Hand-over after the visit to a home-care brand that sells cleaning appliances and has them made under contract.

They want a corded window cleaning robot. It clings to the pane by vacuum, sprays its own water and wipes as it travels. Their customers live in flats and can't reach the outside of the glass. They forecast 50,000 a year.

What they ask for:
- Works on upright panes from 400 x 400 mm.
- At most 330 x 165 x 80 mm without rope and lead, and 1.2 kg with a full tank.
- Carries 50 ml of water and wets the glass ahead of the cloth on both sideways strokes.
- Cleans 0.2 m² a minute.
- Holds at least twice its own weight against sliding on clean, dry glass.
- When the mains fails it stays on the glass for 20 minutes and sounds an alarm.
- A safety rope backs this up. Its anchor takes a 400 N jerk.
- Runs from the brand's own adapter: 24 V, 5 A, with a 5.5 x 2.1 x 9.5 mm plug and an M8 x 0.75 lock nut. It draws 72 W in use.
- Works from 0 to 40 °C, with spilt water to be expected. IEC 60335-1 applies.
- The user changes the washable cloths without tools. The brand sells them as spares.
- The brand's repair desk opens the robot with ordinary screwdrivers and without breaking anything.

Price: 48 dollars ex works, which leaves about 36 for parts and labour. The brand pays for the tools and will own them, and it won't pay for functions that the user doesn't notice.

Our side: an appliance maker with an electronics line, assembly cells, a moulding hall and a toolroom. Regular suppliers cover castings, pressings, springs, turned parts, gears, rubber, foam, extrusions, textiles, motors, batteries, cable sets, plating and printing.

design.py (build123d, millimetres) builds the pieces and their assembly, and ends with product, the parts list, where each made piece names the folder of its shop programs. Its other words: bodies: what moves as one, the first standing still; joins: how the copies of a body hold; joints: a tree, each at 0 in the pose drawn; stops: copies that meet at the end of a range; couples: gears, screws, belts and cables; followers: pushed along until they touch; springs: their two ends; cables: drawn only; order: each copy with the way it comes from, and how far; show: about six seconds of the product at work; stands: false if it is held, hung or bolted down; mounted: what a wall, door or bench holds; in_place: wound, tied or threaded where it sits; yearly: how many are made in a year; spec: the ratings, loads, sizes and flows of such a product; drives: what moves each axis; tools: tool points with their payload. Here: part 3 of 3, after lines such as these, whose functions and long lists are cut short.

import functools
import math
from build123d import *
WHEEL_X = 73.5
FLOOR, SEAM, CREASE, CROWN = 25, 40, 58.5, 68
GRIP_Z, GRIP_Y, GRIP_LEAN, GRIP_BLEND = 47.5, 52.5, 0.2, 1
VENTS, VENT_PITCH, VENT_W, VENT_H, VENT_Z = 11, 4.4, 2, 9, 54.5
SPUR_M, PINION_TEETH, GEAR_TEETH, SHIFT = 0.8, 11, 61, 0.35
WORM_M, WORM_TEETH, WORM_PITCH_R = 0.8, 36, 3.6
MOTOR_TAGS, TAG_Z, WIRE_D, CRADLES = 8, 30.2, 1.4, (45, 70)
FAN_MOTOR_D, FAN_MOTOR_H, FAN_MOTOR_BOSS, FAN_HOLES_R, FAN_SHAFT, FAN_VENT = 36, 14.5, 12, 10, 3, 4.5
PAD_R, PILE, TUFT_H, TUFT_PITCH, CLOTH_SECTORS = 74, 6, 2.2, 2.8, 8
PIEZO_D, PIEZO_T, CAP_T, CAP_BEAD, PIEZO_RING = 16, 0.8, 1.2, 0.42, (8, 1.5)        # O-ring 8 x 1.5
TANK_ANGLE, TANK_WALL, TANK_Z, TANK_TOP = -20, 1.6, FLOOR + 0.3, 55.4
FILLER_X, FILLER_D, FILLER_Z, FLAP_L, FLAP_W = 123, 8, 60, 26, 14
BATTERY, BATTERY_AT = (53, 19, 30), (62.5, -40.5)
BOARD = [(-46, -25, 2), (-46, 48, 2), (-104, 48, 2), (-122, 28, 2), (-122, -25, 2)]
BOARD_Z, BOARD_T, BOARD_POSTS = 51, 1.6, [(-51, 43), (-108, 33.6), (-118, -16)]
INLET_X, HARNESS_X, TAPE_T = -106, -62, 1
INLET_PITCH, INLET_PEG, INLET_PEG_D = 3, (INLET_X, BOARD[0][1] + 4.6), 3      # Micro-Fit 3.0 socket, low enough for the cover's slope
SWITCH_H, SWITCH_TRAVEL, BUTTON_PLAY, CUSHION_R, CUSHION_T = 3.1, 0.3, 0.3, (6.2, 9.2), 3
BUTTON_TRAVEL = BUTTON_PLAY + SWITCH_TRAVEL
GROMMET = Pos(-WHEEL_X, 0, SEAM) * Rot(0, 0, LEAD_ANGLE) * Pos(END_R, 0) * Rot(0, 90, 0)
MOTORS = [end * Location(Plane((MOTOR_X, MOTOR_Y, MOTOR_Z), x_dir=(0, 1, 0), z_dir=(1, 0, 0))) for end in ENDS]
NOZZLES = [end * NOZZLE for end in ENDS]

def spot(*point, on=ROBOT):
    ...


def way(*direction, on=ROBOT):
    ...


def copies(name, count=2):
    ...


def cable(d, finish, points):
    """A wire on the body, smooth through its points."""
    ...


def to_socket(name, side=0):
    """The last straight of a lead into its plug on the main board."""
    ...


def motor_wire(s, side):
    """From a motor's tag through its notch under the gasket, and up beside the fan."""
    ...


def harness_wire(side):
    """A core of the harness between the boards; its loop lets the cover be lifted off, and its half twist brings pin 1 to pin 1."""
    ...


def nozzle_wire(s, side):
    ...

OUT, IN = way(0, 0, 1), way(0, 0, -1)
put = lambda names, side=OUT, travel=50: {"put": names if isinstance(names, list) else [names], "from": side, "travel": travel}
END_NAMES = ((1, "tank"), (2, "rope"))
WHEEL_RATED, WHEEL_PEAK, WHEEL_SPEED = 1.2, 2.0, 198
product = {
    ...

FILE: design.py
    "stops": [{"joint": "button", "at": 0, "between": ["Button-1", "Light window-1"]},
              {"joint": "button", "at": BUTTON_TRAVEL, "between": ["Button-1", "Switch plunger-1"]},
              {"joint": "plunger", "at": SWITCH_TRAVEL, "between": ["Switch plunger-1", "Start switch-1"]}],
    "couples": [couple for k, end in END_NAMES for couple in (
        {"follows": f"{end} cluster", "drive": f"{end} wheel", "ratio": -GEAR_TEETH / PINION_TEETH, "between": [f"Pinion-{k}", f"Output gear-{k}"]},
        {"follows": f"{end} worm", "drive": f"{end} cluster", "ratio": WORM_TEETH, "between": [f"Worm-{k}", f"Worm wheel-{k}"]})],
    "drives": [*({"joint": f"{end} wheel", "by": [f"Drive motor-{k}", f"Drive rotor-{k}"], "rated": WHEEL_RATED, "peak": WHEEL_PEAK, "speed": WHEEL_SPEED} for k, end in END_NAMES),
               {"joint": "fan", "by": ["Fan motor-1", "Fan rotor-1"], "rated": 0.018, "peak": 0.03, "speed": 22000 * 6}],
    "tools": [{"on": "Tank-1", "at": spot(FILLER_X, 0, TANK_Z), "payload_kg": 0.05}],

    # Rails: 24 V 5 A from the adapter, by the DC lead, an 8.5 A plug, a 5 A fuse and a MOSFET; 14.8 V 0.7 Ah from the battery, by a MOSFET and a diode; both feed the bus.
    #   From the bus a step-down converter gives 3.3 V 0.6 A for controller, sensors and buzzer, and a switching charger gives the battery 0.36 A up to 16.8 V.
    #   Fan, wheels, nozzles, charger and logic draw 3.0 A in use, 3.7 A with all at their ratings, and 4.7 A with all at their limits.
    # Wheel motors, 0.55 A and 0.85 A at the limit: one DRV8870 bridge each, a red and a black wire under the gasket. No brakes, no encoders.
    # Fan, 2.1 A, 2.5 A at its driver's limit, and 1.6 A on the battery: a four-core lead for bus, ground, PWM and tacho. Nozzles, 0.2 A: half a DRV8870, a coil and a capacitor each, twin leads.
    # Battery: three cores for plus, thermistor and minus. Button, lights and infrared receiver: six-core harness to the cover board.
    # The pressure sensor, piped to the pad and to the open air, and the inertial sensor sit on the main board. The button stops the wheels, and the fan only after two seconds.
    "cables": [
        *(cable(WIRE_D, "red rubber" if side > 0 else "black rubber", motor_wire(s, side)) for s in (1, -1) for side in (1, -1)),
        *(cable(0.6, colour, nozzle_wire(s, side)) for s in (1, -1) for colour, side in (("red rubber", -1), ("black rubber", 1))),
        *(cable(1.4, colour, [(-math.sqrt((FAN_MOTOR_D / 2) ** 2 - (6 + y) ** 2), 6 + y, 58), (-24, 7.5 + y, 58), (-33, 13.5 + y * 1.3, 55.8), *to_socket("fan", y * 1.6)])
          for colour, y in (("red rubber", -2.3), ("black rubber", -0.8), ("blue rubber", 0.8), ("yellow rubber", 2.3))),
        *(cable(1.4, colour, [(BATTERY_AT[0] - BATTERY[0] / 2, -37 + y, 52.5), (31, -36.5 + y, 54), (22, -33 + y, 57.3), (2, -27 + y, 58), (-17 + y, -20 + y, 59), (-28 + y, -4 + y, 58.5),
                              (-34 + y / 2, 1 + y * 1.4, 56), *to_socket("battery", y * 1.6)]) for colour, y in (("red rubber", -1.6), ("white rubber", 0), ("black rubber", 1.6))),
        *(cable(1.6, colour, [(GROMMET * Pos(0, y, z)).position for z in (-5, -8)] + [(-126, -15 - y, 42), (-121 - y, -26 - y, 48), (-114, -40 - y, 54)]
                + [(INLET_X + math.copysign(INLET_PITCH / 2, y), BOARD[0][1] + along, BOARD_Z + BOARD_T + 2.2) for along in (-8, 8)]) for colour, y in (("red rubber", 0.9), ("black rubber", -0.9))),
        *(cable(0.8, "white rubber" if k else "red rubber", harness_wire(k - 2.5)) for k in range(6)),
    ],
    "order": [
        {"put": ["Chassis-1"]},
        put(copies("Gear pin")),
        *(step for k in (1, 2) for step in (
            put([f"Bearing outer ring-{k}", f"Bearing inner ring-{k}"]),
            # The disc's plug goes through the pod first, and its lead is laid in the seat's notch
            put(f"Nozzle seat-{k}", way(0, 0, -1, on=NOZZLES[k - 1]), 20), put([f"Nozzle screw-{2 * k - 1}", f"Nozzle screw-{2 * k}"], way(0, 0, 1, on=NOZZLES[k - 1]), 20),
            *(put(f"{name}-{k}", way(0, 0, -1, on=NOZZLES[k - 1]), 20) for name in ("Nozzle O-ring", "Piezo disc", "Nozzle cap")),
            {"group": f"cluster {k}", "steps": [{"put": [f"Pinion-{k}"]}, put(f"Worm wheel-{k}", OUT, 15)]},
            put(f"Output gear-{k}"), put([f"Bearing outer ring-{k + 2}", f"Bearing inner ring-{k + 2}"]),
            {"group": f"motor {k}", "steps": [{"put": [f"Drive motor-{k}", f"Drive rotor-{k}"]}, *(put(names, way(0, 0, 1, on=MOTORS[k - 1]), 35) for names in (
                f"Motor plate-{k}", [f"Motor screw-{2 * k - 1}", f"Motor screw-{2 * k}"], f"Worm-{k}", [f"Worm bearing inner ring-{k}", f"Worm bearing outer ring-{k}"])),
                put(f"Worm clip-{k}", way(-1, 0, 0, on=MOTORS[k - 1]), 10)]},
            {"group": f"drive {k}", "steps": [{"put": [f"@motor {k}"]}, put(f"@cluster {k}", way(-1, 0, 0, on=MOTORS[k - 1]), 15)]},
            put(f"@drive {k}"), put(f"Motor foot screw-{k}"))),
        {"group": "duct cover", "steps": [{"put": ["Duct cover-1"]}, put("Duct gasket-1", IN, 15)]},
        put("@duct cover"), put(copies("Duct screw", 8)),
        # The impeller is moulded round its hub, not pushed on
        {"group": "impeller", "steps": [{"put": ["Impeller hub-1"]}, put("Impeller-1", IN, 15), put("Impeller shroud-1", IN, 15)]},
        {"group": "fan", "steps": [{"put": ["Fan housing-1"]}, put(["Fan motor-1", "Fan rotor-1"], OUT, 25), put(copies("Fan motor screw", 3), IN, 20), put("@impeller", IN, 20)]},
        put("@fan"), put(copies("Fan housing screw", 4)),
        {"group": "tank", "steps": [{"put": ["Tank-1"]}, put("Tank lid-1", OUT, 15), put("Filler seal-1", OUT, 15)]},
        put("@tank"), put(copies("Tank screw")),
        put("Battery tape-1"), put("Battery-1"),
        {"group": "main board", "steps": [{"put": ["Main board-1"]}, put("Pressure sensor-1", OUT, 15)]},
        put("@main board"), put(copies("Board screw", 3)),
        # The wicks are drawn through spigots and tubes, and the tubes are bent into place and pushed on at both ends
        *({"put": [name], "in_place": "threaded"} for name in ("Right wick-1", "Left wick-1", "Right water tube-1", "Left water tube-1", "Pressure tube-1", "Reference tube-1")),
        put(["DC lead-1", "DC socket-1"]),
        {"group": "cover board", "steps": [{"put": ["Cover board-1"]}, put(["Start switch-1", "Switch plunger-1"], OUT, 10), put("Button cushion-1", OUT, 10)]},
        {"group": "cover", "steps": [{"put": ["Top cover-1"]}, put("Light window-1", IN, 35), put("Button-1", IN, 35), put("@cover board", IN, 35),
                                     put(copies("Cover board screw"), IN, 35), put("Anchor pin-1", IN, 35)]},
        put("@cover"), put(copies("Case screw", 6), IN), put("Filler plug-1", OUT, 20),
        put(copies("Wheel seal"), IN), put(copies("Wheel"), IN), put(copies("Wheel O-ring"), IN), put(copies("Wheel screw"), IN),
        *(step for k in (1, 2) for step in (
            {"group": f"pad {k}", "steps": [{"put": [f"Cleaning ring-{k}"]}, put(f"Cloth-{k}", IN, 25)]}, put(f"@pad {k}", IN, 25))),
        put("Carabiner-1"), {"put": ["Safety rope-1"], "in_place": "tied"},
    ],
    "show": [{"move": {"button": BUTTON_TRAVEL}, "seconds": 0.2}, {"move": {"button": 0, "fan": 720}, "seconds": 0.4},
             *({"move": {"rope wheel": swing, "tank wheel": wipe, "fan": 3600 * (k + 1)}, "seconds": seconds}
               for k, (swing, wipe, seconds) in enumerate([(25, 160, 1.1), (-25, -160, 1.8), (25, 160, 1.8), (0, 0, 1.1)]))],
    # Nothing is bolted down: the vacuum holds the gripping pad to the pane
    "stands": False,
    "mounted": ["Cloth-2"],
    "spec": {"grams": 1000, "volts": 24, "watts": 72, "run_hours": 0.33, "celsius": [0, 40],
             "loads": [{"joint": f"{end} wheel", "newton_metres": WHEEL_PEAK} for k, end in END_NAMES],
             "flows": [*({"of": "air", "bar": 0.03, "in": spot(s * (WHEEL_X + 30), 0, PILE + 3), "out": spot(0, s * (GRIP_Y - 1), VENT_Z)} for s in (1, -1)),
                       *({"of": "water", "bar": 0.02, "in": spot(FILLER_X, 0, SEAM), "out": spot(1.9, 0, CAP_T + PIEZO_T + 0.6, on=place)} for place in NOZZLES)]},
}
